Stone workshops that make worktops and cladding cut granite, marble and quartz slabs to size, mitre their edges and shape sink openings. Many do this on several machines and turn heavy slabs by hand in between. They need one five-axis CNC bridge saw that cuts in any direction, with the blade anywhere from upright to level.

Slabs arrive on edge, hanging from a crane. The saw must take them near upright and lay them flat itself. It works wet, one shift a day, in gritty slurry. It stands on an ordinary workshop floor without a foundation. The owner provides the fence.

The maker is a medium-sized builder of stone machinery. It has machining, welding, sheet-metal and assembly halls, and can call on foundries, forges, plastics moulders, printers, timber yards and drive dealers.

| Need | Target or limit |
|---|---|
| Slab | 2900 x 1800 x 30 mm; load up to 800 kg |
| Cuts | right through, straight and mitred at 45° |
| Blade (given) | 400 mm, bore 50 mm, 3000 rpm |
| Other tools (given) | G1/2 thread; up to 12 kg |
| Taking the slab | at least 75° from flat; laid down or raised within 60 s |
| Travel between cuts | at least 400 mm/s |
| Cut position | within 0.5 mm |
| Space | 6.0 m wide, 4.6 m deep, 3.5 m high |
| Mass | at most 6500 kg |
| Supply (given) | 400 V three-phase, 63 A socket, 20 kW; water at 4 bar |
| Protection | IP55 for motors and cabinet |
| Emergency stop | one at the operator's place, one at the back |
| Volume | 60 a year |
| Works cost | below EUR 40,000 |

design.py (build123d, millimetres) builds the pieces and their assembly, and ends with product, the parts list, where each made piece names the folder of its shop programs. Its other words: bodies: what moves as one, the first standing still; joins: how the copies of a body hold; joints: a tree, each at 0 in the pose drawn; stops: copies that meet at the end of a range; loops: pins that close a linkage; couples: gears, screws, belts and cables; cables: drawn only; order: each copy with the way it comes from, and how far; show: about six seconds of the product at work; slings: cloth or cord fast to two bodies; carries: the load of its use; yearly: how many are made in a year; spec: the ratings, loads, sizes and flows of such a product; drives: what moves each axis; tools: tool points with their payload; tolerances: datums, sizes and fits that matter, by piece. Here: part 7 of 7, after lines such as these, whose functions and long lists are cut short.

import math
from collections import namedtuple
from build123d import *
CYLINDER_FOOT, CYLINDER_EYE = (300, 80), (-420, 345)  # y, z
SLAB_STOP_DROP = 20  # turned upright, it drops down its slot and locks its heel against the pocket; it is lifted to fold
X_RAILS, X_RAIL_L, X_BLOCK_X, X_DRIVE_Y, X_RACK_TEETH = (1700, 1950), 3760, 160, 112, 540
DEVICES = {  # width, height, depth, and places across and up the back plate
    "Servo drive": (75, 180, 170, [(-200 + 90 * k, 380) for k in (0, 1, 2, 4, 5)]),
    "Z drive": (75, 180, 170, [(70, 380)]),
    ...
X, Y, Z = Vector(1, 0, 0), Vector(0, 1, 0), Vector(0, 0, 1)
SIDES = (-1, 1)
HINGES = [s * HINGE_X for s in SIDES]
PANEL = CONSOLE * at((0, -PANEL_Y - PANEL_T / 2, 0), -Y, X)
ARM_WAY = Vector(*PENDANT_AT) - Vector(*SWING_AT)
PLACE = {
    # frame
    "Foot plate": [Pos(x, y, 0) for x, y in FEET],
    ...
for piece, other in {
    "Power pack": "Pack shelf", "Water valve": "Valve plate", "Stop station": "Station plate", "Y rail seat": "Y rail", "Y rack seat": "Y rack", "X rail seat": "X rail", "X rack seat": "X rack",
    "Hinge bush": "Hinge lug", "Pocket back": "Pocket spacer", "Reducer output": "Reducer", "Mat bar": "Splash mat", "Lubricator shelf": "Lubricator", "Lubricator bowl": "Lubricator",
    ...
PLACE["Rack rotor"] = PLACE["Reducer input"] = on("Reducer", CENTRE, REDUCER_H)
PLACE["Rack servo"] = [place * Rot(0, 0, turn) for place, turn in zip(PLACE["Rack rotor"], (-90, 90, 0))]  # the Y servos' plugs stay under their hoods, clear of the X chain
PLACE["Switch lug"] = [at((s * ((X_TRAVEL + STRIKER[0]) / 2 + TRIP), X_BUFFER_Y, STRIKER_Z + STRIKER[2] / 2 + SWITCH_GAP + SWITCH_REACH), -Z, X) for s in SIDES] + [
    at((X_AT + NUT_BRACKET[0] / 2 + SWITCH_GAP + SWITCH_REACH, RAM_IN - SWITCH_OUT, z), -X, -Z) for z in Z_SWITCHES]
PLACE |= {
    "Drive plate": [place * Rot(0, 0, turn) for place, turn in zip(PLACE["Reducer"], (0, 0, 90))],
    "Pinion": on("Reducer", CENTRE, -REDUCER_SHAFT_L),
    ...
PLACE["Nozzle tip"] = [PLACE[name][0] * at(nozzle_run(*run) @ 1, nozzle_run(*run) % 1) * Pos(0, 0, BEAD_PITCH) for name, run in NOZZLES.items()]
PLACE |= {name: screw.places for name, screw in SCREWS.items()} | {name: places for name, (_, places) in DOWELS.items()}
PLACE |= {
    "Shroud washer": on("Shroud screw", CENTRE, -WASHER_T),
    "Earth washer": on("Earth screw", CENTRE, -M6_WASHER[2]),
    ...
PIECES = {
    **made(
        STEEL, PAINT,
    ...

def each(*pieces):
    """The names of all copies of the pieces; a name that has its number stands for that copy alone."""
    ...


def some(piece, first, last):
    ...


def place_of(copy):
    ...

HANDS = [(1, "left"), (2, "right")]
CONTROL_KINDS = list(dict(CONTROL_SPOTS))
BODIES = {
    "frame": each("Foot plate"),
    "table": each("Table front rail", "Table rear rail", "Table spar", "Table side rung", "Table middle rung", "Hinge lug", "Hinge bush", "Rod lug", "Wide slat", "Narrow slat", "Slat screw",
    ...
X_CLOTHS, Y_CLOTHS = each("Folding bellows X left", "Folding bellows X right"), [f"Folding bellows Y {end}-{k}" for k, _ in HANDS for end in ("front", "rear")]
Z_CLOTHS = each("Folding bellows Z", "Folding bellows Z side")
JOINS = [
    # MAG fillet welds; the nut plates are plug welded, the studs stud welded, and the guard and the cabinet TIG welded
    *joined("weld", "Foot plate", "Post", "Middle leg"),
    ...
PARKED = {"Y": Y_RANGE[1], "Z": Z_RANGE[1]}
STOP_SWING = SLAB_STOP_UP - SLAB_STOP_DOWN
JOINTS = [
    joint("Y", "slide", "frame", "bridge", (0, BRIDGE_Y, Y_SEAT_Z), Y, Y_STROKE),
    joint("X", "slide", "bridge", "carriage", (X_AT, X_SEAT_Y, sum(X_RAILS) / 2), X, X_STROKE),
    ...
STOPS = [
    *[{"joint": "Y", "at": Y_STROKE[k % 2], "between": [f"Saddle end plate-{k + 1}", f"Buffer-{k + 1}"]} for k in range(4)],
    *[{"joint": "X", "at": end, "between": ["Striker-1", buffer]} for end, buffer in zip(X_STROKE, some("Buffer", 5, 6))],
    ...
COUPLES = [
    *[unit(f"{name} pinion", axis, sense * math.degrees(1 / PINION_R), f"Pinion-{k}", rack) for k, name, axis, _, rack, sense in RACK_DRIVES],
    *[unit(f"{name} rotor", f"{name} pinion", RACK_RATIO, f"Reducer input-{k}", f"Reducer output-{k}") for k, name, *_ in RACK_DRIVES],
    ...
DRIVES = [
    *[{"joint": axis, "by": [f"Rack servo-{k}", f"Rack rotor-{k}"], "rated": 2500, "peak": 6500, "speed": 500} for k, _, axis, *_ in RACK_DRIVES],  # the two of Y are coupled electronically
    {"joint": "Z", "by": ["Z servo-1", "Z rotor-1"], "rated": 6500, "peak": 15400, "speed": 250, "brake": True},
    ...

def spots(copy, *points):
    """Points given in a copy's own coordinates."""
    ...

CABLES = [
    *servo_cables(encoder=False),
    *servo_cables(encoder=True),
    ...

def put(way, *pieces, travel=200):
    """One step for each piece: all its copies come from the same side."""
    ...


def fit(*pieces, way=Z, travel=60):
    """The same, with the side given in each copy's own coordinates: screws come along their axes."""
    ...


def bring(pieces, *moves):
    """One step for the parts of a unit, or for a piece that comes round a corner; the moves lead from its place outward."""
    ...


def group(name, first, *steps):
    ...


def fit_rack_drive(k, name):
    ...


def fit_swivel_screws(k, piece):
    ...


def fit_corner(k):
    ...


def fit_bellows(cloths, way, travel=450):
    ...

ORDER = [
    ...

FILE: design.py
    *bring(["Stop station", "Station button"], Y * 100), *fit("Station screw"),
    # bridge
    *put(Z, "Left saddle", "Right saddle"), *fit("Y block screw", "Saddle end plate", "Saddle end screw", *some("Oil distributor", 1, 2), *some("Distributor screw", 1, 4)),
    *fit_bellows(Y_CLOTHS, Z), *fit("Wall bellows screw", "Saddle bellows screw"),
    *fit_rack_drive(1, "left drive"), *fit_rack_drive(2, "right drive"),
    *group("bridge", ["Bridge beam"], *put(-Y, "X rail seat", "X stop", *some("Switch lug", 1, 2)), *put(Z, "X rack seat", "Bellows guide"), *put(-Z, "Drip tray"), *put(-X, "Left bridge end"), *put(X, "Right bridge end"),
           *fit("Bridge foot", way=-Z), *fit("Bridge foot cap"), *put(-Z, "Bridge sole"), *put(Y, "X tray arm"), *put(Z, "Chain arm", "X tray", "Cable duct"),
           *fit("X rail pin", "X rail", "X rail screw", "X rack", "X rack screw", "X rack dowel", *some("Buffer", 5, 6), *some("Limit switch", 5, 6)),
           *[step for block in each("X block") for step in bring([block], X * (X_RAIL_L / 2 + 100 - place_of(block).position.X), -Y * 150)]),
    *put(Z, "@bridge", travel=600), *fit("Sole screw", "Sole dowel"), *put(Z, "Drive hood", travel=400), *fit("Hood screw"),
    # carriage and ram
    *group("carriage", ["Carriage plate"], *put(Y, "Carriage shelf", "Striker"), *put(Z, "Carriage rib", travel=450), *put(X, "Lubricator shelf", "Carriage side-2"), *put(-X, "Carriage side-1"),
           *put(-Y, "Z block pin", "Z block"), *fit("Z block screw", *some("Oil distributor", 3, 4), *some("Distributor screw", 5, 8))),
    *put(-Y, "@carriage", travel=450), *fit("X block screw"),
    *group("ram", ["Ram plate"], *put(-Z, "Ram foot"), *put(-Y, *some("Switch lug", 3, 4), "Ram side", "Lower bulkhead", "Upper bulkhead", "Ram top", "Ram tie", travel=350),
           *fit("Z rail pin", "Z rail", "Z rail screw", "Z buffer", *some("Limit switch", 7, 8), "Head switch-1", "Earth washer-5", "Earth screw-5")),
    *put(Z, "@ram", travel=1200), *group("nut bracket", ["Nut bracket foot"], *put(-Y, "Nut bracket")), *put(-Y, "@nut bracket", travel=400),
    *fit("Nut bracket screw"), *bring(["Ball screw", "Ball nut"], Z * 850), *fit("Ball nut screw"),
    *bring(["Foot bearing inner", "Foot bearing outer"], -Z * 200, -Y * 300), *put(-Z, "Screw circlip"), *bring(["Bearing housing"], Z * 105, -Y * 250),
    *[step for k in (1, 2) for step in bring([f"Thrust bearing inner-{k}", f"Thrust bearing outer-{k}"], Z * 200)],
    *bring(["Bearing cap"], Z * 80, -Y * 250), *fit("Housing screw"), *put(Z, "Screw lock nut", "Coupling"), *bring(["Z servo", "Z rotor"], Z * 100), *fit("Z servo screw"),
    *fit_rack_drive(3, "X drive"), *fit_bellows(Z_CLOTHS[:1], -Z, 380), *fit_bellows(Z_CLOTHS[1:], Z, 550), *fit("Ram bellows screw"),
    # head
    *bring(["Swivel reducer", "Swivel input", "Swivel output"], Z * 50, -Y * 400), *bring(["Swivel dowel", "Swivel screw"], Z * 130, -Y * 400), *bring(["C servo", "C rotor"], Z * 60, -Y * 400), *bring(["C servo screw"], Z * 190, -Y * 400),
    *group("yoke", ["Yoke top"], *put(-Z, "Left cheek", "Right cheek", "Yoke front"), *fit("Cheek grommet", "Earth washer-6", "Earth screw-6", "Swivel dog")), *put(-Z, "@yoke"), *fit("Yoke dowel", "Yoke screw"),
    *bring(["Twist guide"], Z * 5, -Y * 50, Z * 450, -Y * 300), *bring(["Guide clip"], -Y * 40, Z * 130, -Y * 300), *bring(["Hose swivel", "Hose swivel stem"], -Y * 200),
    *fit("Hose swivel clip", "Clip screw", travel=200), *put(-Z, "Yoke gland", "Gland plate"), *fit("Gland screw"),
    *group("cradle", ["Cradle plate"], *put(-Z, "Left upright", "Right upright"), *put(-X, "Tilt bush")), *put(-Z, "@cradle"),
    *bring(["Tilt reducer", "Tilt input", "Tilt output"], X * 100), *fit("Tilt dowel", "Tilt reducer screw", "Cradle dowel", "Cradle screw", travel=150),
    *put(-X, "Tilt pivot"), *fit("Tilt pivot screw", "Tilt stop", "Grease nipple-7", *some("Head switch", 2, 3)),
    *bring(["A servo", "A rotor"], X * 100), *fit("A servo screw", travel=250),
    *group("tilt cover", ["Rear tilt cover"], *put(-Y, "Front tilt cover")), *put(X, "@tilt cover", travel=350), *fit("Tilt cover screw"),
    *bring(["Spindle motor", "Spindle shaft"], -Z * 210), *fit("Motor dowel", "Motor screw"),
    *group("guard", ["Guard back"], *fit("Guard post", "Guard rim", "Manifold", "Manifold screw", "Hose tail", "Laser clamp", "Laser clamp screw", travel=100),
           *fit("Line laser", way=X, travel=90), *fit("Laser set screw", "Splash flap", "Flap strip", "Flap screw", "Flap nut")),
    *put(-Y, "@guard", "Guard screw", "Inner flange", "Blade", "Outer flange", "Arbor nut"),
    *bring(["Front nozzle hose", "Nozzle tip-1"], -Y * 100), *bring(["Rear nozzle hose", "Nozzle tip-2"], -Z * 100),
    *group("cover", ["Guard cover"], *fit("Hub band", "Hub cap", "Guard handle", "Guard handle screw")), *put(-Y, "@cover"), *fit("Guard knob"),
    # covers, chains and lubrication
    *fit_bellows(X_CLOTHS, -Y), *fit("Bridge bellows screw", "Carriage bellows screw", "Slide bellows screw", *each("Cable clamp")[2:]), *fit(*each("Clamp screw")[4:], travel=100),
    *bring(["Lubricator", "Lubricator bowl"], Z * 300), *fit("Lubricator screw"), *fit("Chain anchor", "Anchor screw", "Anchor nut", travel=100),
    *group("deck", ["Deck"], *put(Z, "Deck post"), *fit("Junction box", "Junction box screw")), *put(Z, "@deck"), *fit("Deck screw"),
    *group("X chain", ["X cable chain"], *fit("Chain pin")),
    {"put": ["@X chain"], "path": [[0, 0, 60], [0, 300, 0]]}, *bring(["Right cable chain"], Z * 60, X * 300), *bring(["Left cable chain"], -Y * 150, Z * 60, -X * 300),
    *fit("X chain screw", "Y chain screw", *some("Cable clamp", 1, 2), *some("Clamp screw", 1, 4)),
    *put(-X, "Shroud gasket-1"), *put(X, "Shroud gasket-2"), *put(-Y, "Shroud", travel=500), *fit("Shroud washer", "Shroud screw"),
    *put(-X, "Mat bar"), *fit("Mat bar screw", "Splash mat", "Mat strip", "Mat screw"), *fit("Wide slat", "Narrow slat", "Slat screw", travel=100),
    # cabinet
    *group("cabinet", ["Cabinet body"], *put(-Z, "Cabinet lid-1"), *put(Z, "Cabinet lid-2"), *put(X, "Cabinet front", "Door hinge pin"), *[step for k, s in zip((1, 2), SIDES) for step in bring([f"Post lug-{k}"], -X * 20, Z * (-60 * s), X * 200)],  # in through the doorway
           *fit(*some("Door nut", 4, 5), *some("Door nut", 9, 10), "Earth stud-1", "Earth stud-3", "Back plate stud", "Cable entry", "Entry screw", "Entry nut"),
           *fit("Filter fan", "Outlet filter", "Filter screw", "Filter nut", "Isolator handle", travel=80)),

    *group("switchgear", ["Back plate"], *fit(*DEVICES, "Device screw", "Standoff", "Relay board", "Board screw", travel=300)),
    *put(X, "@cabinet", "Cabinet screw", "@switchgear", "Back plate nut", travel=400), *fit(*some("Earth washer", 1, 4), *some("Earth screw", 1, 4)),
    *bring(["Isolator"], -Y * 20, X * 5, -Z * 120, -Y * 100, X * 250),
    *group("cabinet post", ["Cabinet post"], *fit(*some("Door nut", 1, 3), *some("Door nut", 6, 8))), *put(X, "@cabinet post"), *fit("Cabinet post screw"), *put(X, "Door seal"),
    *group("door", ["Door-1"], *put(Y, *some("Door hinge socket", 1, 3)), *put(-X, *some("Door boss", 1, 5), "Earth stud-2")),
    {"put": ["@door"], "path": [[0, 0, 30], [200, 0, 0]]},
    *group("front door", ["Door-2"], *put(-Y, *some("Door hinge socket", 4, 6)), *put(-X, *some("Door boss", 6, 10), "Earth stud-4")),
    {"put": ["@front door"], "path": [[0, 0, 30], [200, 0, 0]]}, *fit("Door washer", "Door screw"), *put(Z, "Mains plug"),
    # pendant
    *bring(["Arm swivel-1", "Arm elbow-1"], Z * 100), *fit_swivel_screws(1, "Column screw"), *fit("Pendant arm", travel=150), *fit(*some("Arm screw", 1, 2)),
    *group("panel", ["Front panel"], *[{"put": each(*parts), "from": list(PANEL.z_axis.direction), "travel": 80} for parts in (
        ("Screen", "Screen glass"), ("Readout-1", "Readout window-1"), ("Readout-2", "Readout window-2"))], *fit("Instrument screw", *CONTROL_KINDS), *fit("Contact block", way=-Z)),
    *[step for corner in each("Pendant corner") for step in group(corner.lower(), [corner], *fit(*[a for a, b, _ in JOINS if b == corner]))],
    *group("pendant top", ["Top profile"], *fit("Swivel nut plate", way=X, travel=240), *fit_corner(3), *fit_corner(4), *fit(*some("Corner screw", 3, 4), "Pendant grommet"),
           *bring(["Arm swivel-2", "Arm elbow-2"], Z * 100), *fit_swivel_screws(2, "Pendant screw")),
    *group("tray", ["Keyboard tray"], *fit("Left tray end", way=-Z), *fit("Right tray end")),
    *group("pendant", ["Bottom profile"], *fit_corner(1), *fit_corner(2), *fit(*some("Corner screw", 1, 2)), *put(Z, "Side profile", "Rear panel", "@panel", "@pendant top", travel=650),
           *fit("Pendant handle", way=X), *fit("Pendant handle screw"), *put(-Z, "@tray"), *fit("Tray washer", "Tray screw")),
    *put(ARM_WAY.normalized(), "@pendant"), *fit(*some("Arm screw", 3, 4)), *fit("Hatch", "Hatch screw", "Keyboard", "Mouse", travel=30),
]

product = {
    "name": "Five-axis CNC bridge saw for stone slabs",
    "yearly": 60,
    "pieces": PIECES,
    "bodies": BODIES,
    "joins": JOINS,
    "joints": JOINTS,
    "stops": STOPS,
    "loops": [{"between": [f"{hand} rod", "table"], "at": [x, *CYLINDER_EYE], "axis": list(X)} for x, (_, hand) in zip(HINGES, HANDS)],
    "couples": COUPLES,
    "slings": [[cloth, "bridge", "carriage"] for cloth in X_CLOTHS] + [[cloth, "frame", "bridge"] for cloth in Y_CLOTHS] + [[cloth, "carriage", "ram"] for cloth in Z_CLOTHS],
    "drives": DRIVES,
    "tools": [{"on": "Spindle shaft-1", "at": list(PLACE["Blade"][0].position), "payload_kg": 12}],  # a profiling wheel, whose keyed hub, 40 wide, takes the place of blade and flanges
    "carries": [{"on": each("Wide slat", "Narrow slat"), "newtons": 7850}],  # an 800 kg slab
    # 400 V, 3 phases, 63 A (lead 5 x 16 mm2, links 16 mm2): plug, main switch, breaker; from there
    #   to the fused 24 V supply, and through the two stop contactors in series to three branches:
    #   40 A (10 mm2) to the inverter with its braking resistor (spindle, 22 A, 4 x 6 mm2 with the thermistor pair); the starter of the power pack (4.8 A, 4 x 2.5 mm2);
    #   and 25 A (4 mm2) to the six servo drives, which draw 14 A together (Y left, Y right, X, C, A: 5.4 A, 14 A peak; Z: 8.4 A, 20 A peak),
    #   each with a power cable (4 x 1.5 mm2; Z and A with the brake pair) and an encoder cable of its own.
    # Earth: each power cable carries it; back plate, cabinet, both door leaves, frame, bridge, carriage, ram and yoke each have a wire on a stud or screw of their own.
    # The six cables through the swivel (spindle, A power, A encoder, tilt switches, laser, and the yoke's earth, which comes from the carriage's screw) are
    #   robot cables for +-360 degrees a metre, the first three with wrapped screens. They twist between the ram's clamp and the yoke's gland; the hose turns in its own swivel.
    # 24 V, 10 A: motion controller (0.9 A), safety relay, fan, pendant (2 A) and, through the safety relay's delayed contact, the relay board (4.8 A).
    #   The Z and A drives switch its two brake outputs (0.9 A each), and hold their torque until the brake has closed;
    #   the controller switches the water valve, the table valve's two coils and the lubricator.
    # 16 of the controller's 32 inputs: the safety relay's stop and feedback and, over the terminal strip, four Y, two X and the table-down switch, the water pressure switch and,
    #   from the junction box on the carriage, two Z switches, the swivel's zero, two tilt switches and the oil level. The box also feeds the line laser.
    # The pendant's controls take 26 of the panel computer's inputs; its cable has 11 cores: 24 V, earth, the fieldbus and the emergency stop's two contacts.
    # 47 of the strip's 52 ways: 14 inputs, 12 for the stop loop, 3 for the pump, 8 for valves and lubricator, 4 for the fieldbus and 6 for 24 V.
    # The stop loop runs through the pendant's button, the station behind the left wall and the interlock of the owner's fence to the safety relay. At once this
    #   has the drives and the inverter ramp down (the blade's 3.9 kJ go into the resistor in 1 s); 1.5 s later it takes their torque off and drops both contactors and the brakes.
    "cables": CABLES,
    "order": ORDER,
    "show": [
        {"move": {"X": -700, "blade": -360}, "seconds": 0.8},
        {"move": {"Z": -180, "blade": -720}, "seconds": 0.5},
        {"move": {"X": 900, "blade": -1800}, "seconds": 1.5, "steady": True},  # a cut along the slab
        {"move": {"Z": 60, "X": 300, "Y": -400, "C": 90, "blade": -2520}, "seconds": 1},
        {"move": {"Z": -70, "A": 45, "blade": -2880}, "seconds": 0.6},
        {"move": {"Y": 500, "blade": -3960}, "seconds": 1.4, "steady": True},  # a mitre across it
        {"move": {**PARKED, "X": 0, "C": 0, "A": 0}, "seconds": 1},
        {"move": {f"{hand} slab stop.turn": STOP_SWING for _, hand in HANDS}, "seconds": 0.3},
        {"move": {f"{hand} slab stop.slide": SLAB_STOP_DROP for _, hand in HANDS}, "seconds": 0.2},
        {"move": {"table": 80}, "seconds": 1.2},  # ready for the next slab
    ],
    "tolerances": {"together": [["Bridge sole", "Left saddle"], ["Bridge sole", "Right saddle"]]},
    "spec": {
        "grams": 5_500_000,
        "volts": 400, "watts": 20000, "ip": 55, "use": "wet", "rpm": 3000, "mates": [["Spindle shaft-1", "G1/2"]],  # the IP number is that of the cabinet and the motors
        "flows": [{"of": "water", "bar": 4, "in": list(spots("Hose tail-1", (0, 0, 30))[0]), "out": list(spots(tip, (0, 0, 36))[0]), "bore": 8} for tip in each("Nozzle tip")],
    },
}
